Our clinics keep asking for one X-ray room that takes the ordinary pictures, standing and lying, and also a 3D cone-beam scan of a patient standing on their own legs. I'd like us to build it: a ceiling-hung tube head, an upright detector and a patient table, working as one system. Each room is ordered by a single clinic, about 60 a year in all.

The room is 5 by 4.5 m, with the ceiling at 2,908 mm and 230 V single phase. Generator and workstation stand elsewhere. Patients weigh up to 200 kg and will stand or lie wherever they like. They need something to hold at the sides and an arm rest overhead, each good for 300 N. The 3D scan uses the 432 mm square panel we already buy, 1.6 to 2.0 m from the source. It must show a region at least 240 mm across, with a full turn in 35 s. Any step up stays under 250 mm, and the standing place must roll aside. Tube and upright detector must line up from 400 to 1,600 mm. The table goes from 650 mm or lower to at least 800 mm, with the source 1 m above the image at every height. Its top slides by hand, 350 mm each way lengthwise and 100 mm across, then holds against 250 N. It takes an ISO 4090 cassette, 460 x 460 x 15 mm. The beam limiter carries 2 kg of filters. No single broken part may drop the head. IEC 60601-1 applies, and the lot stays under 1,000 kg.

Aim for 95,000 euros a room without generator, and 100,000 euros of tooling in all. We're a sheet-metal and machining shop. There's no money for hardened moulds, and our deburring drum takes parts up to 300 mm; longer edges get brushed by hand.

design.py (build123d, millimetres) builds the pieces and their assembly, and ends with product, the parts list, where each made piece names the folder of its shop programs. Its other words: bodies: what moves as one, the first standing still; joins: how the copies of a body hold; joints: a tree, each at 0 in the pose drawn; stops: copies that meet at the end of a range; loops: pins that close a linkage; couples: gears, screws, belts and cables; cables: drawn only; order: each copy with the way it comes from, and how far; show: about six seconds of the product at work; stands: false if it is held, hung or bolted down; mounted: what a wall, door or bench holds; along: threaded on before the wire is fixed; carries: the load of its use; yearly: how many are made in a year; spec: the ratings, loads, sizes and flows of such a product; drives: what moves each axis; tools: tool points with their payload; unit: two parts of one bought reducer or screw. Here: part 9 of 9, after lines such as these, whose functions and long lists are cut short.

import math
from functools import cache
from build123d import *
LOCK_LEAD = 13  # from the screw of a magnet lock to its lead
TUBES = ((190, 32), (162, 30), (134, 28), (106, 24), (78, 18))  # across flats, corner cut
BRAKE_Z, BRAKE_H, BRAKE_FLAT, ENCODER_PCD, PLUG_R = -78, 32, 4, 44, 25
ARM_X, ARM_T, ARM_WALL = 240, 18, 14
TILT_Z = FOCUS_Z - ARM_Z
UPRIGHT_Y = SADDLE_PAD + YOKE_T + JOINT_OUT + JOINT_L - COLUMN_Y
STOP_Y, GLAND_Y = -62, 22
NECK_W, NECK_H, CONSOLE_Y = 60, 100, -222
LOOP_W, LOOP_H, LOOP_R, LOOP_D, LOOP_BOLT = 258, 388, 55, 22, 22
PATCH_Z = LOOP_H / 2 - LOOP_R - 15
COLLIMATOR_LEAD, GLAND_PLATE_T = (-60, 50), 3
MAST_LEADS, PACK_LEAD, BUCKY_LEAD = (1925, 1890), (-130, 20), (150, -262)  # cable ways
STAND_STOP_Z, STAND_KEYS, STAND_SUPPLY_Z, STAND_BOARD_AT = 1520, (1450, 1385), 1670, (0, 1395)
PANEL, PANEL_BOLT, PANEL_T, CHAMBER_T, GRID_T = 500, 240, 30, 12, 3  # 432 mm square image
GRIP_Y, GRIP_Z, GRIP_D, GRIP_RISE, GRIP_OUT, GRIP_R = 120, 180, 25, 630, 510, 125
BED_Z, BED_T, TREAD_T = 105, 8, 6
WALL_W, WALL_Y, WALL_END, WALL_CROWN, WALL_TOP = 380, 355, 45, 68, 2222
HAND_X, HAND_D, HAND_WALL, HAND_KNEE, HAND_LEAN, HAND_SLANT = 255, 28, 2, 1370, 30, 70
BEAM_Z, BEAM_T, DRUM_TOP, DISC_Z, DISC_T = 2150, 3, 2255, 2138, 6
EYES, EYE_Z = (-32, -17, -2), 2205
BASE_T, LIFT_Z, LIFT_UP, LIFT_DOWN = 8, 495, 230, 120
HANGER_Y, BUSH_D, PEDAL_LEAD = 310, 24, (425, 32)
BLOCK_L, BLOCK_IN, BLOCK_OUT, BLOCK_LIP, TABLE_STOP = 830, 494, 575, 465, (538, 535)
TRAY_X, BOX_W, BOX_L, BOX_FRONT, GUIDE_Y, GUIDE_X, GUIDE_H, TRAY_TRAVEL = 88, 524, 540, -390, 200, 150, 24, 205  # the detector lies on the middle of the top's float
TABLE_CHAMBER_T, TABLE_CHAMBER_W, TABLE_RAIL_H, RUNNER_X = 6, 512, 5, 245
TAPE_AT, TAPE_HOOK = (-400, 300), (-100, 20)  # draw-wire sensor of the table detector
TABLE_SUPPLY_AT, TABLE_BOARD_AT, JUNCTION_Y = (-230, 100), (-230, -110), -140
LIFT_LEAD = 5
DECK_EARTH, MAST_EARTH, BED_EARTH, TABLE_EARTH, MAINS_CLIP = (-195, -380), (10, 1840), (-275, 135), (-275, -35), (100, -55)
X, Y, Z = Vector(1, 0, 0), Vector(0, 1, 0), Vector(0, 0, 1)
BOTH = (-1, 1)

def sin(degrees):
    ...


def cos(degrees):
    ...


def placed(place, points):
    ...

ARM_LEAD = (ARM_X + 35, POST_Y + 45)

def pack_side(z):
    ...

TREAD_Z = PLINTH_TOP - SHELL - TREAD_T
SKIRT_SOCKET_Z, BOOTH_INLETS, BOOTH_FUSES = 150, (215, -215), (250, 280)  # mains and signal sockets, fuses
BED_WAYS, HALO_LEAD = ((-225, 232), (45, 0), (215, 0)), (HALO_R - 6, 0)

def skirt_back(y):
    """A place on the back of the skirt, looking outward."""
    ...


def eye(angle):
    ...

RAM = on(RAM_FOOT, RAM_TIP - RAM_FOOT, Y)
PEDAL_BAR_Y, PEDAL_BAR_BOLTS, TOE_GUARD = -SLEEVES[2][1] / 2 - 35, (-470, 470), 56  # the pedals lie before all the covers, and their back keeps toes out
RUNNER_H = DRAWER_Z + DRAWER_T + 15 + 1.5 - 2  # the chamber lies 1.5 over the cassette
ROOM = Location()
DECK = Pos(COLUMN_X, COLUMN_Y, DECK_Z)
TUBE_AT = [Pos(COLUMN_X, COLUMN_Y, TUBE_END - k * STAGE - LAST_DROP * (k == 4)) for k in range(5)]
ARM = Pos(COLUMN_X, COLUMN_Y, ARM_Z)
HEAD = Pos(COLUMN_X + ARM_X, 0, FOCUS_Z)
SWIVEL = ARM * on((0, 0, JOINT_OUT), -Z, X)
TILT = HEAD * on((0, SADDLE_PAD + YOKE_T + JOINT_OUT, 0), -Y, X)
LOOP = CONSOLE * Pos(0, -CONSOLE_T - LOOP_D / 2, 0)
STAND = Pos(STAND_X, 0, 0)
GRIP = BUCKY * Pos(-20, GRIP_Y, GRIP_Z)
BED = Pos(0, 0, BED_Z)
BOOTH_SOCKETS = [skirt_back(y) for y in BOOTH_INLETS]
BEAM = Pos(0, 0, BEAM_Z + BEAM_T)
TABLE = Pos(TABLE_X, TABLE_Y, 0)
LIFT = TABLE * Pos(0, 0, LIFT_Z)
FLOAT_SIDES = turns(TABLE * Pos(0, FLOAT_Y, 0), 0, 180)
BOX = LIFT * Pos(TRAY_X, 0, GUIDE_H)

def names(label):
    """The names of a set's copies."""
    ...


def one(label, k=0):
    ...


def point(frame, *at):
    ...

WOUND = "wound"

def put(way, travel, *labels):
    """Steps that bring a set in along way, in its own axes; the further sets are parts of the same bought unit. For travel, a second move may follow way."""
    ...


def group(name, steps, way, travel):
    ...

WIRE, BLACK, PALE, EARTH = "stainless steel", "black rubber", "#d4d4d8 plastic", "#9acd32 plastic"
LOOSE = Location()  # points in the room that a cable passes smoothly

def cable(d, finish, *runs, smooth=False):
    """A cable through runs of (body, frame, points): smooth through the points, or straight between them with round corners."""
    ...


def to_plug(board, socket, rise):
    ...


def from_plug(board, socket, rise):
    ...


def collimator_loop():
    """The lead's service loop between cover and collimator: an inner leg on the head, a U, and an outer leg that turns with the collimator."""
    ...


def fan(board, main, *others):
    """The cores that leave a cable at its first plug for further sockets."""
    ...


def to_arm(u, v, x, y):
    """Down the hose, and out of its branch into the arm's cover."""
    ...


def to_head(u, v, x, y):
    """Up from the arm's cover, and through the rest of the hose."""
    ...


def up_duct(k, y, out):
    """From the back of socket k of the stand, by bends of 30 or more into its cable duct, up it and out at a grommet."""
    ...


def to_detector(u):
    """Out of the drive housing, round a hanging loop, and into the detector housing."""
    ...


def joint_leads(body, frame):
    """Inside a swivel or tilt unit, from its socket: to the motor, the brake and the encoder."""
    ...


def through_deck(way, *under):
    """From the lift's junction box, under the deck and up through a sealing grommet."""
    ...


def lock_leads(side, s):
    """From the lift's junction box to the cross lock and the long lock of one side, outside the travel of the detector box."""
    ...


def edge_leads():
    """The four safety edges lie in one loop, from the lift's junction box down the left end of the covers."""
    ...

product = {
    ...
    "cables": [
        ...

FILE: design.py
        *fan("swivel", "motor", "brake", "encoder", "halls"), cable(3, BLACK, from_plug("swivel", "motor", 50), ("carriage", DECK, (78, -540, -50), (78, -330, -50)), to_plug("carriage", "cell", 50)),
        cable(3, BLACK, ("tube 5", TUBE_AT[4], (-15, 0, 32), (-26, 0, 32), (-20, 22, 32), (-4, PLUG_R, 32), (-4, PLUG_R, 20))), *joint_leads("tube 5", SWIVEL),
        # Arm and head
        cable(6, BLACK, from_plug("carriage", "out 4", 150), ("carriage", DECK, (225, -220, -150), (225, 100, -150)), *to_arm(10, 10, -3, -4), ("arm", ARM, (ARM_LEAD[0] + 10, 156, 150)), to_plug("head", "supply", 67)),
        *fan("carriage", "out 4", "bus out", "stop"), *fan("head", "supply", "bus in", "loop"),
        cable(6, BLACK, ("carriage", DECK, (-145, -261, -38), (-145, -225, -38), (-125, -225, -165), (240, -225, -165), (240, 120, -165)), *to_arm(10, -10, -3, 4), ("arm", ARM, (ARM_LEAD[0] - 3, 165, 200)), to_plug("tilt", "supply", 40)),
        cable(3, BLACK, from_plug("head", "bus out", 45), to_plug("tilt", "bus", 45)),
        cable(8, BLACK, from_plug("tilt", "motor", 50), ("arm", ARM, (ARM_X + 25, 110, TILT_Z - PLUG_R), (ARM_X, 75, TILT_Z - PLUG_R), (ARM_X, UPRIGHT_Y + 20, TILT_Z - PLUG_R))),
        *fan("tilt", "motor", "brake", "encoder", "halls"), *joint_leads("arm", TILT),
        cable(4, BLACK, from_plug("head", "stop", 85), *to_head(17, 0, 6, 2), ("head", HEAD, (100, 5, 0), (90, -30, 0), (88, STOP_Y + 7, 0))),
        cable(6, BLACK, from_plug("head", "out 1", 76), *to_head(10, -10, 4, -4), ("head", LOOSE, *placed(HEAD, [(98, 3, -19), (86, -34, -30), (62, -68, -28), (26, -86, -12), (3, -94, 0), (0, -112, 0), (0, -140, 0), (0, CONSOLE_Y - 25, 0)]))),
        cable(4, BLACK, from_plug("head", "out 2", 82), *to_head(10, 10, 3, 6), ("head", LOOSE, *placed(HEAD, [(98, 3, 21), (86, -34, 38), (62, -66, 48), (0, -90, 50), (-64, -68, 50), (-100, *COLLIMATOR_LEAD)])), *collimator_loop()),
        *[cable(2, PALE, ("head", LOOP, (-81, -9, s * 100), (-95, -5, s * PATCH_Z), (LOOP_D / 2 + 1 - LOOP_W / 2, -5, s * PATCH_Z))) for s in BOTH],
        # Stand
        cable(8, BLACK, up_duct(0, -18, 0), ("room", STAND, (-145, 0, MAST_LEADS[0]), (-145, 0, 1850), (-104, 0, 1815), (-104, 0, 1789))),
        cable(6, BLACK, up_duct(1, 28, 1), ("room", STAND, (-135, 3, MAST_LEADS[1]), (-153, -30, 1790), (-153, -30, 1480)), to_plug("stand", "bus in", 58)),
        cable(4, PALE, up_duct(2, -29, 1), ("room", STAND, (-128, -3, MAST_LEADS[1]), (-153, 10, 1790), (-153, 10, 1400)), *to_detector(5)),
        cable(8, BLACK, ("room", STAND, (-104, 18, 1789), (-104, 18, 1830), (-161, 16, 1900), (-161, 16, 1942))),
        cable(4, BLACK, ("room", STAND, (-104, -18, 1789), (-104, -18, 1810), (-153, -18, 1800), (-153, 28, 1500)), to_plug("stand", "supply", 58)),
        cable(4, BLACK, ("room", STAND, (-187, 16, 1942), (-187, 16, 1885), (-135, 65, 1820), (-135, 65, 1420)), to_plug("stand", "bus out", 45)),
        *[cable(3, BLACK, ("room", STAND * pack_side(z), (0, 0, -back), (0, 0, -back - 10)), to_plug("stand", socket, 40)) for z, back, socket in ((STAND_STOP_Z, 45, "stop"), (STAND_KEYS[0], 26, "inputs"), (STAND_KEYS[1], 26, "inputs"))],
        *fan("stand", "bus in", "loop"), *fan("stand", "supply", "enable"),
        cable(9, PALE, from_plug("stand", "out 1", 35), *to_detector(-2)),
        # Booth
        *[cable(3, BLACK, ("room", BOOTH_SOCKETS[0], (0, 0, -16), (0, 0, -50 - 6 * k)), ("room", skirt_back(y), (0, 0, -50 - 6 * k), (0, 0, -34))) for k, y in enumerate(BOOTH_FUSES)],
        *[cable(3, BLACK, ("room", skirt_back(y), (0, 0, -34), (0, 0, -44)), ("room", BED, (-360, y, 20), (-352 - 6 * k, 150, 17), (-345, 140, 17), (-345, 119, 17))) for k, y in enumerate(BOOTH_FUSES)],
        cable(3, EARTH, ("room", BOOTH_SOCKETS[0], (0, 0, -16), (0, 0, -45)), ("room", BED, (-320, 150, 30), (-310, 135, 17), (-310, 119, 17))),
        cable(6, BLACK, ("room", BOOTH_SOCKETS[1], (0, 0, -16), (0, 0, -60)), ("room", BED, (-260, -225, 22), (190, -200, 22), (270, -100, 64)), to_plug("booth", "bus in", 56)),
        *fan("booth", "bus in", "loop"), *fan("booth", "supply", "enable"),
        cable(8, BLACK, ("room", BED, (-335, 119, 17), (-335, 160, 17), (-335, 232, 40), (*BED_WAYS[0], 40), (*BED_WAYS[0], -31), (-178, 232, -31))),
        cable(4, BLACK, ("room", BED, (-322, 119, 17), (-322, 145, 17), (-240, 120, 22), (-190, -170, 22), (190, -170, 22), (260, -80, 58)), to_plug("booth", "supply", 50)),
        cable(6, BLACK, ("room", BED, (-178, 206, -31), (-205, 206, -31), (-205, 110, -31), (215, 60, -31), (215, 4, -31), (215, 4, 58)), to_plug("booth", "bus out", 50)),
        cable(4, BLACK, ("room", BED, (29, 0, 30), (*BED_WAYS[1], 30), (*BED_WAYS[1], -15), (214, -4, -15), (214, -4, 48)), to_plug("booth", "bus out", 40)),
        cable(3, BLACK, from_plug("booth", "out 1", 60), ("room", BED, (*HALO_LEAD, 75), (*HALO_LEAD, TREAD_Z + TREAD_T - BED_Z))),
        *[cable(4, BLACK, from_plug("booth", f"out {2 + (s > 0)}", 52), ("room", ROOM, (250, s * 200, 165), (120, s * (WALL_Y + 28), 165), (120, s * (WALL_Y + 28), 235), (0, s * (WALL_Y + 58), 225), (0, s * (WALL_Y + 60), 250))) for s in BOTH],
        cable(4, BLACK, from_plug("booth", "out 4", 62), ("room", ROOM, (255, 205, 175), (120, WALL_Y + 23.8, 175), (120, WALL_Y + 23.8, 2050), (0, WALL_Y + 40, EYE_Z), (0, 240, EYE_Z), (200, -60, EYE_Z)), ("room", BEAM * eye(EYES[1]), (0, 0, -26))),
        *[cable(3, BLACK, ("room", BEAM * eye(EYES[1]), (0, 0, -26), (0, 0, -40)), ("room", BEAM * eye(angle), (0, 0, -40), (0, 0, -26))) for angle in EYES[::2]],
        cable(3, BLACK, ("room", BEAM * eye(EYES[2]), (0, 0, -26), (0, 0, -45)), ("room", BEAM, (240, 0, 25), (*HALO_LEAD, 25), (*HALO_LEAD, -BEAM_T))),
        # Table
        cable(8, BLACK, ("room", TABLE, (275, -55, 0), (275, -55, 45), (170, -55, 17), (*MAINS_CLIP, 17), (-100, -55, 17), (-215, -55, 17), (-215, -19, 17))),
        cable(4, BLACK, ("room", TABLE, (-250, -19, 17), (-250, -45, 17), (-260, -55, 58)), to_plug("table", "supply", 50)),
        cable(6, BLACK, ("room", TABLE, (275, -110, 0), (275, -110, 45), (170, -110, 17), (-100, -110, 17), (-160, -90, 62)), to_plug("table", "bus in", 56)),
        *fan("table", "bus in", "loop"), *fan("table", "supply", "enable"),
        cable(6, BLACK, ("room", TABLE, (-232, -19, 17), (-232, -40, 17), (-200, -45, 45), (-120, -20, 45), (-100, 150, 40)), ("ram case", TABLE * RAM, (150, 0, 72), (110, 0, 72))),
        cable(3, BLACK, from_plug("table", "bus out", 55), ("room", TABLE, (-110, -40, 55), (-90, 140, 50)), ("ram case", TABLE * RAM, (150, 0, 82), (110, 0, 82))),
        cable(6, BLACK, from_plug("table", "inputs", 40), ("room", TABLE, (-100, -170, 22), (440, -185, 22), (500, -185, 30), (500, -315, 30), (PEDAL_LEAD[0], -315, PEDAL_LEAD[1]), (PEDAL_LEAD[0], PEDAL_BAR_Y + 31, PEDAL_LEAD[1]))),
        cable(8, BLACK, from_plug("table", "out 1", 60), ("room", LOOSE, *placed(TABLE, [(-300, -145, 125), (-440, -140, 160), (-485, -135, 240)])), ("lift", LOOSE, *placed(LIFT, [(-450, -130, -165), (-260, -125, -120), (-90, JUNCTION_Y + 15, -30), (-25, JUNCTION_Y + 15, -20)]))),
        *fan("table", "out 1", "out 2", "out 3", "inputs", "stop", "bus out"), *lock_leads(FLOAT_SIDES[0], -1), *lock_leads(FLOAT_SIDES[1], 1),
        cable(LIFT_LEAD, BLACK, (*through_deck("stop", (25, JUNCTION_Y - 25)), (400, JUNCTION_Y - 25, 8), (420, -250, 8), (420, -330, 8), (470, -380, 16), (500, -380, 40), (TABLE_STOP[0] - 7, -380, TABLE_STOP[1] - LIFT_Z))),
        cable(LIFT_LEAD, BLACK, (*through_deck("box", (25, JUNCTION_Y + 15), (60, JUNCTION_Y + 15), (60, 120)), (435, 120, 10), (435, 300, 10)),
              ("box", BOX, (200, 350, -8), (0, 350, 30), (0, 261, 30), (0, 261, 2 + RUNNER_H), (0, PANEL / 2, 2 + RUNNER_H + TABLE_CHAMBER_T / 2))),
        cable(3, BLACK, ("box", BOX, (10, PANEL / 2, 2 + RUNNER_H + TABLE_CHAMBER_T / 2), (10, 261, 2 + RUNNER_H + TABLE_CHAMBER_T / 2), (10, 261, 12), (0, LOCK_LEAD, 12), (0, LOCK_LEAD, 0))),
        cable(1, WIRE, ("lift", LIFT, (TAPE_AT[0] + 28, BOX_L / 2 + 8, GUIDE_H + TAPE_HOOK[1])), ("box", BOX, (TAPE_HOOK[0] - 4, BOX_L / 2 + 5, TAPE_HOOK[1]))),
        cable(LIFT_LEAD, BLACK, (*through_deck("sensor", (-25, JUNCTION_Y + 22), (-60, JUNCTION_Y + 22), (-60, 120)), (-455, 120, 14), (-455, 300, 12), (TAPE_AT[0] - 28, 300, 14))),
        *[cable(3, BLACK, *way) for way in edge_leads()],
    ],
    "tools": [{"on": one("collimator"), "at": point(HEAD, -355, 0, 0), "payload_kg": 2}],
    "order": [
        *put(-Z, 100, "ceiling rails"), *put(Y, 70, "ceiling strips"), *put(X, 3200, "strap nuts"), *put(Z, 30, "straps"), *put(Z, 24, "strap screws"),
        *group("ceiling tray", [
            *put(Z, 60, "ceiling tray"),
            *group("inlet box", [
                *put(Z, 60, "inlet box"), *put(Z, 30, "ceiling inlet"), *put(Z, 30, "ceiling signal socket"), *put(Z, 30, "ceiling glands"), *put(Z, 20, "ceiling inlet nut"), *put(Z, 10, "inlet grommet"),
            ], Z, 100),
            *put(Z, 13.5, "inlet box screws"), *put(Z, 12, "inlet earth stud"), *put(Z, 10, "inlet earth nut"), *put(-Y, 110, "inlet lid"), *put(Z, 13.5, "inlet lid screws"),
            *put(Z, 90, "ceiling chain end"), *put(Z, 14, "ceiling chain screws"),
        ], -Z, 120),
        *put(-Z, 120, "far ceiling tray"), *put(Z, 30, "ceiling anchors"), *put(Z, 12, "ceiling earth washer"), *put(Z, 12, "ceiling earth stud"),
        *group("suspension", [
            *put(Z, 60, "cross plate"), *put(-Z, 100, "bridge rails"), *put(Y, 70, "bridge strips"), *put(X, 1500, "cross plate nuts"), *put(Z, 24, "cross plate screws"),
            *put(X, 1200, "bridge arm nuts"), *put(X, 800, "front truck nuts"), *put(X, 900, "rear truck nuts"), *put(Z, 60, "trucks"), *put(Z, 24, "truck screws"), *put(Z, 30, "bridge rollers"),
            *put(Z, 20, "bridge roller nuts"), *put(Z, 20, "bridge lock"), *put(Z, 20, "bridge lock screw"),
            *group("bridge drive", [
                *put(Z, 60, "bridge bracket"), *put(-Z, 60, "bridge motor", "bridge motor shaft"), *put(Z, 16, "bridge motor screws"), *put(Z, 40, "bridge pulley"),
                *put(Z, 10, "bridge washer"), *put(Z, 16, "bridge end screw"), *put(Z, 45, "bridge idlers"), *put(Z, 20, "bridge idler nuts"),
            ], Z, 100),
            *put(Z, 14, "bridge bracket screws"), *put(-Y, 60, "bridge tray"), *put(Z, 12, "bridge tray screws"), *put(Z, 12, "bridge earth stud"),
            *put(Z, 90, "bridge chain end"), *put(Z, 14, "bridge chain screws"), *put(Z, 60, "bridge arm"), *put(Z, 20, "bridge arm screws"), *put(Z, 90, "bridge arm end"), *put(Z, 16, "bridge arm end screws"),
            *group("carriage", [
                *put(Z, 60, "carriage frame"), *put(Z, 10, "deck grommets"), *put(Z, 30, "carriage rollers"), *put(Z, 20, "carriage roller nuts"), *put(Z, 20, "carriage lock"),
                *put(Z, 20, "carriage lock screw"),
                *group("hoist", [
                    *put(Z, 60, "hoist frame"),
                    *group("tube 1", [
                        *put(-Z, 60, "tube 1"), *put(-Z, 660, "guide bars 1"), *put(Z * 10, Y * 40, "wire post 1"),
                    ], -Z, 60),
                    *put(Z, 24, "column screws"), *put(Z, 140, "cable reel", "reel drum"), *put(Z, 14, "reel screws"),
                    *put(Z, 30, "drum units", "drum inserts"), *put(Z, 18, "drum unit screws"),
                    *group("rope drum", [
                        *put(Z, 60, "drum"), *put(Z, 20, "drum rope ends"),
                    ], Z, 150),
                    *put(Z, 300, "drum shaft"), *put(Z, 50, "drum pin"), *put(Z, 12, "drum set screws"), *put(-Z, 280, "hoist motor", "hoist motor shaft"),
                    *put(Z, 20, "hoist motor screws"), *put(Z, 40, "hoist pinion"), *put(Z, 10, "hoist washer"), *put(Z, 16, "hoist end screw"), *put(Z, 60, "hoist wheel"),
                    *put(-Z, 50, "wheel pin"),
                ], -Z, 200),
                *put(Z, 16, "hoist screws"), *put(-Z, 100, "balancer", "balancer drum"), *put(Z, 20, "balancer screws"), *put(Z, 12, "carriage earth stud"),
                *put(Z, 70, "drive supply"), *put(Z, 10, "drive supply screws"), *put(Z, 70, "logic supply"), *put(Z, 10, "logic supply screws"), *put(Z, 70, "contactor"),
                *put(Z, 14, "contactor screws"), *put(Z, 10, "carriage board standoffs"), *put(Z, 30, "carriage board"), *put(Z, 10, "carriage board screws"),
                *put(Z, 10, "swivel board standoffs"), *put(Z, 30, "swivel board"), *put(Z, 10, "swivel board screws"),
                *group("carriage drive", [
                    *put(Z, 60, "carriage bracket"), *put(-Z, 60, "carriage motor", "carriage motor shaft"), *put(Z, 16, "carriage motor screws"), *put(Z, 40, "carriage pulley"),
                    *put(Z, 10, "carriage washer"), *put(Z, 16, "carriage end screw"), *put(Z, 45, "carriage idlers"), *put(Z, 20, "carriage idler nuts"),
                ], Z, 100),
                *put(Z, 14, "carriage bracket screws"), *put(-Z, 60, "hood posts"), *put(Z, 20, "hood post screws"), *put(-Z, 100, "carriage arm"), *put(Z, 14, "carriage arm screws"),
                *group("hood", [
                    *put(Z, 60, "hood"), *put(-Z, 30, "column trim"), *put(Z, 30, "hood gland"), *put(Z, 20, "hood gland nut"),
                ], -Z, 850),
                *put(Z, 16, "hood screws"), *put(Z, 20, "status light"),
                *group("tube 2", [
                    *put(-Z, 60, "tube 2"), *put(-Z, 660, "guide bars 2"), *put(Z, 10, "guide rollers 2"), *put(Z, TUBES[1][0] + 5, "roller screws 2"),
                    *put(Z * 10, Y * 40, "wire post 2"), *put(Z * 10, Y * -200, "wire pulley 2"),
                ], -Z, 500),
                *put(-Z, 250, "collar 1"), *put(Z, 20, "collar screws 1"),

                *group("tube 3", [
                    *put(-Z, 60, "tube 3"), *put(-Z, 660, "guide bars 3"), *put(Z, 10, "guide rollers 3"), *put(Z, TUBES[2][0] + 5, "roller screws 3"),
                    *put(Z * 10, Y * 40, "wire post 3"), *put(Z * 10, Y * -200, "wire pulley 3"),
                    *put(Z, 10, "wire anchor 3"),
                ], -Z, 500),
                *put(-Z, 250, "collar 2"), *put(Z, 20, "collar screws 2"),
                *group("tube 4", [
                    *put(-Z, 60, "tube 4"), *put(-Z, 660, "guide bars 4"), *put(Z, 10, "guide rollers 4"), *put(Z, TUBES[3][0] + 5, "roller screws 4"),
                    *put(Z * 10, Y * -200, "wire pulley 4"), *put(Z, 10, "wire anchor 4"),
                ], -Z, 500),
                *put(-Z, 250, "collar 3"), *put(Z, 20, "collar screws 3"),
                *group("tube 5", [
                    *put(-Z, 60, "tube 5"), *put(Z, 10, "guide rollers 5"), *put(Z, TUBES[4][0] + 5, "roller screws 5"),
                    *put(Z, 10, "wire anchor 5"),
                ], -Z, 500),
                *put(-Z, 250, "collar 4"), *put(Z, 20, "collar screws 4"),
                *group("swivel cup", [
                    *put(Z, 60, "swivel cup"), *put(Z, 90, "swivel socket"), *put(Z, 20, "load cell"), *put(Z, 20, "safety rope end"), *put(Z, 70, "safety rope nut"),
                ], -Z, 120),
                *put(Z, 24, "swivel cup screws"),
                *group("swivel unit", [
                    *put(Z, 60, "swivel housing"), *put(-Z, 50, "swivel stator"),
                    *group("swivel reducer", [
                        *put(Z, 60, "swivel reducer", "swivel output", "swivel input"), *put(-Z, 20, "swivel shaft"), *put(Z, 29, "swivel shaft screws"), *put(-Z, 80, "swivel magnets"),
                    ], -Z, 130),
                    *put(Z, 24, "swivel reducer screws"), *put(-Z, 60, "swivel bearing", "swivel bearing ring"), *put(-Z, 60, "swivel shield"),
                    *put(-Z, 50, "swivel brake", "swivel brake disc"), *put(Z, 44, "swivel brake screws"), *put(-Z, 10, "swivel encoder magnet"), *put(-Z, 20, "swivel encoder"),
                    *put(Z, 12, "swivel encoder screws"),
                ], -Z, 100),
                *put(Z * 94, X * 600, "swivel ties"), *put(-Z, 60, "arm"), *put(Z, 29, "arm screws"),
                *group("tilt unit", [
                    *put(Z, 60, "tilt housing"), *put(-Z, 50, "tilt stator"),
                    *group("tilt reducer", [
                        *put(Z, 60, "tilt reducer", "tilt output", "tilt input"), *put(-Z, 20, "tilt shaft"), *put(Z, 29, "tilt shaft screws"), *put(-Z, 80, "tilt magnets"),
                    ], -Y, 130),
                    *put(Z, 24, "tilt reducer screws"), *put(-Z, 60, "tilt bearing", "tilt bearing ring"), *put(-Z, 60, "tilt shield"), *put(-Z, 50, "tilt brake", "tilt brake disc"),
                    *put(Z, 44, "tilt brake screws"), *put(-Z, 10, "tilt encoder magnet"), *put(-Z, 20, "tilt encoder"), *put(Z, 12, "tilt encoder screws"),
                    *group("tilt cup", [
                        *put(Z, 60, "tilt cup"), *put(Z, 90, "tilt socket"),
                    ], Y, 70),
                ], -Y, 100),
                *put(Z, 104, "tilt ties"),
                *group("shelf", [
                    *put(Z, 60, "arm shelf"), *put(Z, 10, "head board standoffs"), *put(Z, 30, "head board"), *put(Z, 10, "head board screws"), *put(Z, 10, "tilt board standoffs"),
                    *put(Z, 30, "tilt board"), *put(Z, 10, "tilt board screws"), *put(Z, 60, "hose post"), *put(Z, 20, "hose post screw"),
                ], Y, 100),
                *put(Z, 16, "shelf screws"), *put(-Y, 220, "arm front cover"), *put(Y, 290, "arm rear cover"), *put(Z, 20, "arm cover screws"), *put(Z, 60, "hose saddle"),
                *put(Z * 130, X * 600, "saddle washer"), *put(Z * 130, X * 600, "hose saddle screw"),
                *group("rear yoke", [
                    *put(Z, 60, "rear yoke"), *put(-Y, 60, "rear trunnions"), *put(Z, 29, "rear trunnion screws"),
                ], -Y, 120),
                *put(Z, 24, "yoke screws"), *put(-Y, 150, "tube"),
                *group("front yoke", [
                    *put(Z, 60, "front yoke"), *put(Z, 10, "yoke grommet"), *put(-Y, 60, "front trunnions"), *put(Z, 29, "front trunnion screws"),
                ], -Y, 120),
                *group("gland plate", [
                    *put(Z, 60, "gland plate"), *put(Z, 30, "head gland"), *put(Z, 20, "head gland nut"),
                ], X, 60),
                *put(Z, 104, "clamp screws"), *put(Z, 20, "clamp nuts"), *put(Z, 150, "tube plugs"),
                *group("flange", [
                    *put(Z, 60, "collimator flange"), *put(Z, 10, "collimator stop"),
                ], -X, 60),
                *put(Z, 24, "flange screws"), *put(-X, 200, "port cover"),
                *group("vent cover", [
                    *put(Z, 60, "vent cover"), *put(Z, 60, "head stop", "head stop head"), *put(Z, 45, "head stop nut"),
                ], X, 200),
                *put(Z, 20, "head cover screws"), *put(Z, 60, "swivel ring"), *put(Z, 20, "swivel circlip"), *put(-X, 60, "collimator"), *put(Z, 20, "swivel ring screws"),
                *put(Z, 20, "collimator knobs"), *put(Z, 30, "collimator screws"), *put(-Z, 60, "console neck"),
                *group("console", [
                    *put(Z, 60, "console plate"), *put(Z, 10, "console grommet"), *put(-Y, 60, "loop handle"), *put(Z, 20, "loop screws"), *put(-Y, 30, "touch patches"),
                    *put(-Y, 60, "console shell"), *put(Z, 20, "console shell screws"),
                ], -Y, 60),
                *put(Z, 134, "neck screws"), *put(-Y, 40, "screen", "screen picture"),
            ], -Y, 1100),
            *put(Z, 90, "carriage arm end"), *put(Z, 16, "carriage arm end screws"), *put(X, 60, "bridge ends"), *put(Z, 30, "bridge buffers"), *put(Z, 24, "bridge end screws"), *put(Z, 39, "carriage belt screws"), *put(Z, 30, "carriage belt nuts"),
            *put(Z, 20, "carriage belt anchors"), *put(X, 60, "front box"), *put(X, 60, "rear box"), *put(Z, 12, "box screws"),
        ], X, 2000),
        *put(X, 60, "end ties"), *put(Z, 30, "ceiling buffers"), *put(Z, 20, "end tie screws"), *put(Z, 34, "bridge belt screws"), *put(Z, 30, "bridge belt nuts"),
        *put(Z, 20, "bridge belt anchors"),
        *group("stand", [
            *put(Z, 60, "stand column"), *put(-Z, 60, "stand foot"), *put(Z, 64, "foot screws"), *put(Z, 2100, "low buffers"), *put(Z, 10, "stand grommet"), *put(Z, 10, "duct grommet"),
            *group("socket plate", [
                *put(Z, 60, "socket plate"), *put(Z, 30, "stand inlet"), *put(Z, 30, "stand signal socket"), *put(Z, 30, "stand data socket"), *put(Z, 20, "stand inlet nut"),
            ], -X, 40),
            *put(Z, 10, "socket plate screws"), *put(-X, 60, "socket cover"), *put(Z, 10, "socket cover screws"),
            *group("sled", [
                *put(Z, 60, "sled"), *put(Z, 10, "sled shims"), *put(Z, 30, "front sled rollers"), *put(Z, 16, "front sled nuts"), *put(Z, 30, "rear sled rollers"), *put(Z, 16, "rear sled nuts"),
                *group("chain bar", [
                    *put(Z, 60, "chain bar"), *put(Z, 20, "adjuster lock nuts"), *put(Z, 60, "chain adjusters"), *put(Z, 20, "adjuster nuts"),
                ], -X, 60),
                *put(Z, 20, "chain bar screws"),
            ], Z, 1400),
            *group("counterweight", [
                *put(Z, 60, "counterweight"), *put(Z, 60, "weight shoes"), *put(Z, 10, "shoe washers"), *put(Z, 29, "shoe screws"), *put(Z, 30, "chain anchors"),
            ], Z, 1400),
            *put(Z, 80, "strip posts"), *put(Z, 40, "strip cleats"), *put(Z, 64, "cleat screws"), *put(Z, 2100, "stand strip"), *put(Z, 20, "strip screws"),
            *group("crown", [
                *put(Z, 60, "crown"), *put(Z, 20, "high buffers"),
            ], Z, 60),
            *put(Z, 29, "crown screws"), *put(Z, 30, "sheave units", "sheave inserts"), *put(Z, 18, "sheave unit screws"), *put(-Y, 120, "lift sprocket"), *put(-Y, 120, "large sprocket"),
            *put(Z, 200, "sheave shaft"), *put(Z, 50, "sheave pin"), *put(Z, 70, "pulley pin"), *put(Z, 12, "sheave set screws"),
            *group("stand drive", [
                *put(Z, 60, "worm bracket"), *put(-Z, 60, "stand motor", "stand motor shaft"), *put(Z, 16, "stand motor screws"), *put(Z, 40, "small sprocket"),
                *put(Z, 10, "stand washer"), *put(Z, 16, "stand end screw"),
            ], -X, 100),
            *put(Z, 16, "worm bracket screws"), *put(WOUND, 60, "drive chain"), *put(Z, 12, "stand earth stud"), *put(Z, 70, "stand supply"), *put(Z, 10, "stand supply screws"),
            *put(Z, 10, "stand board standoffs"), *put(Z, 30, "stand board"), *put(Z, 10, "stand board screws"), *put(Z, 140, "stand cap"), *put(Z, 14, "stand cap screws"),
            *put(Z, 20, "short pack post"), *put(Z, 20, "long pack post"),
            *group("pack", [
                *put(Z, 60, "stand pack"), *put(Z, 60, "stand stop", "stand stop head"), *put(Z, 45, "stand stop nut"), *put(Z, 40, "stand keys"), *put(Z, 30, "stand key nuts"),
            ], -X, 160),
            *put(Z, 16, "pack screws"),
            *group("bucky plate", [
                *put(Z, 60, "bucky plate"), *put(Z, 10, "bucky grommet"), *put(-X, 60, "bow handle"), *put(-X, 60, "grip socket"), *put(Z, 20, "handle screws"),
                *put(Z, 90, "overhead grip"), *put(Z, 44, "grip screw"), *put(Z, 25, "grip plug"),
            ], X, 100),
            *put(Z, 16, "sled screws"), *put(Z, 60, "dynamic panel"), *put(Z, 60, "stand chamber"), *put(Z, 60, "stand grid rails"), *put(Z, 59, "panel screws"),
            *group("bucky cover", [
                *put(Z, 60, "bucky cover"), *put(-Z, 100, "bucky posts"), *put(Z, 60, "bucky face"), *put(Z, 60, "chin rests"),
            ], X, 120),
            *put(Z, 20, "bucky cover screws"),
            *group("stand grid", [
                *put(Z, 60, "stand grid"), *put(Z, 60, "grid pull"),
            ], -Y, 560),
        ], -X, 600),
        *put(Z, 60, "stand anchors"),
        *group("booth", [
            *put(Z, 60, "booth bed"), *put(Z, 10, "bed grommets"), *put(-Z, 110, "castors", "castor cams"), *put(-Z, 110, "front castors"), *put(Z, 100, "castor nuts"),
            *put(-Z, 60, "turntable motor", "turntable motor shaft"), *put(Z, 20, "turntable motor screws"), *put(Z, 30, "slew dowels"), *put(Z, 60, "slew spacer"), *put(Z, 60, "slew inner", "slew outer"),
            *put(Z, 39, "slew screws"), *put(Z, 60, "platter encoder", "encoder shaft"), *put(Z, 20, "platter encoder screws"),
            *put(Z, 30, "low hub"), *put(Z, 12, "low hub screw"), *put(Z, 30, "coupling disc"), *put(Z, 60, "clutch hub"),
            *group("pinion", [
                *put(Z, 60, "clutch sleeve"), *put(Z, 60, "ring pinion"),
            ], Z, 60),
            *put(Z, 60, "gear ring"), *put(Z, 20, "clutch spring"), *put(Z, 20, "pressure plate"), *put(Z, 64, "clutch screw"), *put(Z, 12, "booth earth stud"),
            *put(Z, 70, "booth supply"), *put(Z, 10, "booth supply screws"), *put(Z, 10, "booth board standoffs"), *put(Z, 30, "booth board"), *put(Z, 10, "booth board screws"),
            *put(Z, 60, "tread props"), *put(Z, 24, "tread prop screws"), *put(Z, 60, "tread posts"),
            *group("tread", [
                *put(Z, 60, "tread plate"), *put(Z, 10, "tread grommets"), *put(Z, 20, "rim seal"),
            ], Z, 60),
            *group("skirt", [
                *put(Z, 60, "plinth skirt"), *put(Z, 30, "booth inlet"), *put(Z, 30, "booth signal socket"), *put(Z, 20, "booth inlet nut"),
                *put(Z, 45, "fuse holders"), *put(Z, 40, "fuse nuts"),
            ], Z, 200),
            *put(Z, 10, "skirt washers"), *put(Z, 60, "low light ring"), *put(Z, 900, "brake rod"), *put(Z, 60, "pedal"), *put(Z, 20, "pedal screw"),
            *group("platter", [
                *put(Z, 60, "platter"), *put(Z, 30, "platter pin"), *put(Z, 30, "high hub"), *put(Z, 12, "high hub screw"),
            ], Z, 60),
            *put(Z, 74, "platter screws"), *put(Z, 60, "mat"), *put(Z, 60, "low angle"), *put(Z, 20, "low angle screws"), *put(Z, 60, "back rest"), *put(Z, 39, "low rest screws"),
            *group("top disc", [
                *put(Z, 60, "top disc"), *put(Z, 60, "high angle"), *put(Z, 16, "high angle screws"), *put(Z, 60, "top pivot"), *put(Z, 16, "top pivot screws"),
            ], Z, 80),
            *put(Z, 39, "high rest screws"), *put(Y, 100, "walls"), *put(Z, 134, "wall screws"), *put(-Y, 80, "lamp strips"), *put(Z, 2050, "wall liners"), *put(Z, 20, "liner tapes"),
            *group("hand rail 1", [
                *put(Z, 60, "hand rail 1"), *put(-Z, 60, "rail foot 1"), *put(Vector(-sin(HAND_LEAN), 0, cos(HAND_LEAN)), 30, "rail elbow 1"),
            ], -X, 100),
            *group("hand rail 2", [
                *put(Z, 60, "hand rail 2"), *put(-Z, 60, "rail foot 2"), *put(Vector(-sin(HAND_LEAN), 0, cos(HAND_LEAN)), 30, "rail elbow 2"),
            ], -X, 100),
            *group("hand rail 3", [
                *put(Z, 60, "hand rail 3"), *put(-Z, 60, "rail foot 3"), *put(Vector(-sin(HAND_LEAN), 0, cos(HAND_LEAN)), 30, "rail elbow 3"),
            ], X, 100),
            *group("hand rail 4", [
                *put(Z, 60, "hand rail 4"), *put(-Z, 60, "rail foot 4"), *put(Vector(-sin(HAND_LEAN), 0, cos(HAND_LEAN)), 30, "rail elbow 4"),
            ], X, 100),
            *put(Z, 134, "hand rail screws"), *put(Z, 40, "elbow screws"),
            *group("beam", [
                *put(Z, 60, "head beam"), *put(Z, 60, "drum posts"), *put(Z, 16, "drum post screws"), *put(Z, 60, "pivot plate"), *put(Z, 14, "pivot plate screws"),
                *put(Z, 10, "beam grommet"), *put(-Z, 60, "high light ring"), *put(Z, 90, "head wings"), *put(Z, 17, "wing screws"),
            ], Z, 120),
            *put(Z, 24, "beam screws"), *put(Z, 30, "pivot units", "pivot inserts"), *put(Z, 18, "pivot unit screws"), *put(Z, 12, "pivot set screws"),
            *group("drum", [
                *put(Z, 60, "head drum"), *put(Z, 40, "eyes"), *put(Z, 30, "eye nuts"),
            ], Z, 130),
            *put(Z, 16, "head drum screws"),
        ], -Y, 1500),
        *group("table", [
            *put(Z, 60, "table base"), *put(Z, 12, "table earth stud"), *put(Z, 60, "mains clamp"), *put(Z, 24, "mains clamp screw"), *put(Z, 70, "table supply"),
            *put(Z, 10, "table supply screws"), *put(Z, 10, "table board standoffs"), *put(Z, 30, "table board"), *put(Z, 10, "table board screws"), *put(Z, 60, "table anchors"),
            *put(Z, 60, "ram clevis"), *put(Z, 18, "clevis screws"),
            *group("scissor", [
                *put(Z, 60, "middle shaft"), *put(-Y, 150, "front inner arm"), *put(Z, 30, "torque tube"), *put(Y, 150, "rear inner arm"), *put(Z, 520, "inner shafts"), *put(Z, 120, "middle bushes"),
                *put(-Y, 150, "front outer arm"), *put(Y, 150, "rear outer arm"), *put(Z, 520, "outer shafts"),
                *put(Z, 30, "arm spacers"), *put(Z, 30, "low pivot bushes"), *put(Z, 30, "high pivot bushes"), *put(Z, 30, "low blocks"), *put(Z, 30, "high blocks"),
                *put(Z, 10, "low block washers"), *put(Z, 20, "low block screws"), *put(Z, 10, "high block washers"), *put(Z, 20, "high block screws"),
                *put(Z, 500, "ram case", "ram rod"), *put(Z, 480, "lug shaft"), *put(Z, 10, "lug washers"), *put(Z, 24, "lug screws"),
                *put(-Y, 100, "low front track"), *put(Y, 100, "low rear track"), *put(Y, 100, "high front track"), *put(-Y, 100, "high rear track"),
            ], Z, 200),
            *put(Z, 16, "low track screws"), *put(Z, 105, "ram pin"), *put(Z, 105, "ram pin washer"), *put(Z, 105, "ram pin nut"),
            *put(X, 1200, "low sleeve"), *put(Z, 12, "low sleeve screws"), *put(Z, 10, "pedal grommet"), *put(Z, 13.5, "low lap screws"),
            *put(Z, 60, "pedal bar"), *put(Z, 14, "pedal bar screws"), *put(Y * 14, Z * 400, "hangers"),
            *group("middle front cover", [
                *put(Z, 60, "middle front sleeve"), *put(Z, 30, "front pads"), *put(-Z, 30, "middle front edge"),
            ], X, 1200),
            *group("middle rear cover", [
                *put(Z, 60, "middle rear sleeve"), *put(Z, 30, "rear pads"), *put(-Z, 30, "middle rear edge"),
            ], -X, 1200),
            *put(Z, 12, "middle sleeve screws"), *put(Z, 13.5, "middle lap screws"),
            *group("deck", [
                *put(Z, 60, "lift deck"), *put(Z, 10, "lift grommets"), *put(Z, 60, "junction box"), *put(Z, 14, "junction box screws"),
            ], Z, 60),
            *put(Z, 16, "high track screws"), *put(-Z, 100, "cross rails"), *put(X, 120, "cross rail nuts"), *put(Z, 24, "cross rail screws"), *put(Y, 70, "cross strips"),
            *group("upper front cover", [
                *put(Z, 60, "upper front sleeve"), *put(-Z, 30, "upper front edge"),
            ], X * 80, Y * -1000),
            *group("upper rear cover", [
                *put(Z, 60, "upper rear sleeve"), *put(-Z, 30, "upper rear edge"),
            ], X * -80, Y * 1000),
            *put(Z, 12, "upper sleeve screws"), *put(Z, 13.5, "upper lap screws"),
            *[step for side in ("front", "rear") for trim in ("strips", "caps") for step in put((X + Y).normalized(), 60, f"{side} corner {trim}")],
            *put(Z, 60, "front guide", "front left block", "front right block"), *put(Z, 60, "rear guide", "rear left block", "rear right block"), *put(Z, 20, "guide screws"),
            *put(Z, 20, "guide buffers"),
            *group("box", [
                *put(Z, 60, "detector box"), *put(Z, 10, "box grommet"), *put(Z, 60, "drawer runners"), *put(Z, 14, "runner screws"), *put(Z, 20, "box lock"),
                *put(Z, 14, "box lock screw"), *put(Z, 14, "drawer stops"), *put(Z, 20, "catch magnet"), *put(Z, 10, "catch screw"), *put(Z, 10, "wire hook"), *put(Z, 10, "wire hook nut"),
            ], Z, 100),
            *put(Z, 10, "guide block screws"), *put(Z, 80, "wire sensor"), *put(Z, 14, "wire sensor screws"),
            *group("drawer", [
                *put(Z, 60, "drawer"), *put(-Y, 60, "drawer front"), *put(-Y, 60, "drawer handle"), *put(Z, 20, "drawer handle screws"), *put(Z, 30, "nest"), *put(Z, 12, "nest screws"), *put(Z, 60, "cassette"),
            ], -Y, 680),
            *put(Z, 20, "nest stop screws"), *put(Z, 60, "table chamber"), *put(Z, 60, "table grid"), *put(Z, 60, "table grid rails"), *put(Z, 24, "table grid screws"),
            *group("floating frame", [
                *put(Z, 60, "frame bars"), *put(-Z, 60, "cross slides"), *put(Z, 29, "frame screws"), *put(Z, 20, "frame nuts"), *put(Z, 30, "cross rollers"),
                *put(Z, 20, "cross roller nuts"), *put(Z, 20, "cross locks"), *put(Z, 20, "cross lock screws"), *put(Z, 30, "top rollers"), *put(Z, 20, "top roller nuts"),
                *put(Z, 20, "top locks"), *put(Z, 20, "top lock screws"),
            ], -Y, 800),
            *put(-Z, 60, "first cross ends"), *put(Z, 60, "second cross ends"), *put(Z, 20, "cross buffers"), *put(Z, 24, "cross end screws"), *put(-X, 120, "left block"),
            *group("right block", [
                *put(Z, 60, "right block"), *put(Z, 20, "stop bezel"), *put(Z, 60, "table stop", "table stop head"), *put(Z, 45, "table stop nut"),
            ], X, 120),
            *put(Z, 12, "block screws"),
            *group("top", [
                *put(Z, 60, "table top"), *put(-Z, 60, "edge rails"), *put(Y, 60, "edge strips"),
            ], X, 1700),
            *put(-Y, 100, "edge caps"), *put(Z, 20, "top buffers"), *put(Z, 24, "edge cap screws"),
        ], Y, 1200),
    ],
    "show": [
        {"move": {"column": 400, "detector": 400}, "seconds": 1},
        {"move": {"turntable": 180, "column": -200, "detector": -200}, "seconds": 2, "steady": True},
        {"move": {"turntable": 0, "column": 600, "carriage": 300, "swivel": 0}, "seconds": 1},
        {"move": {"tilt": 90, "carriage": 1185, "bridge": -140, "table lift": 150}, "seconds": 1.5},
        {"move": {"swivel": 60, "long float": 300, "cross float": 100}, "seconds": 1},
    ],
    "carries": [{"on": [one("table top")], "newtons": 2000}, {"on": [one("mat")], "newtons": 2000}],
    "stands": False,
    "mounted": names("straps") + names("ceiling anchors") + names("stand foot") + names("table base") + names("stand anchors") + names("table anchors"),
    "spec": {"grams": 870000, "volts": 230, "loads": [{"on": one("overhead grip"), "newtons": 300, "way": [0, 0, -1], "at": point(GRIP, 0, GRIP_OUT, GRIP_RISE)}]},
}
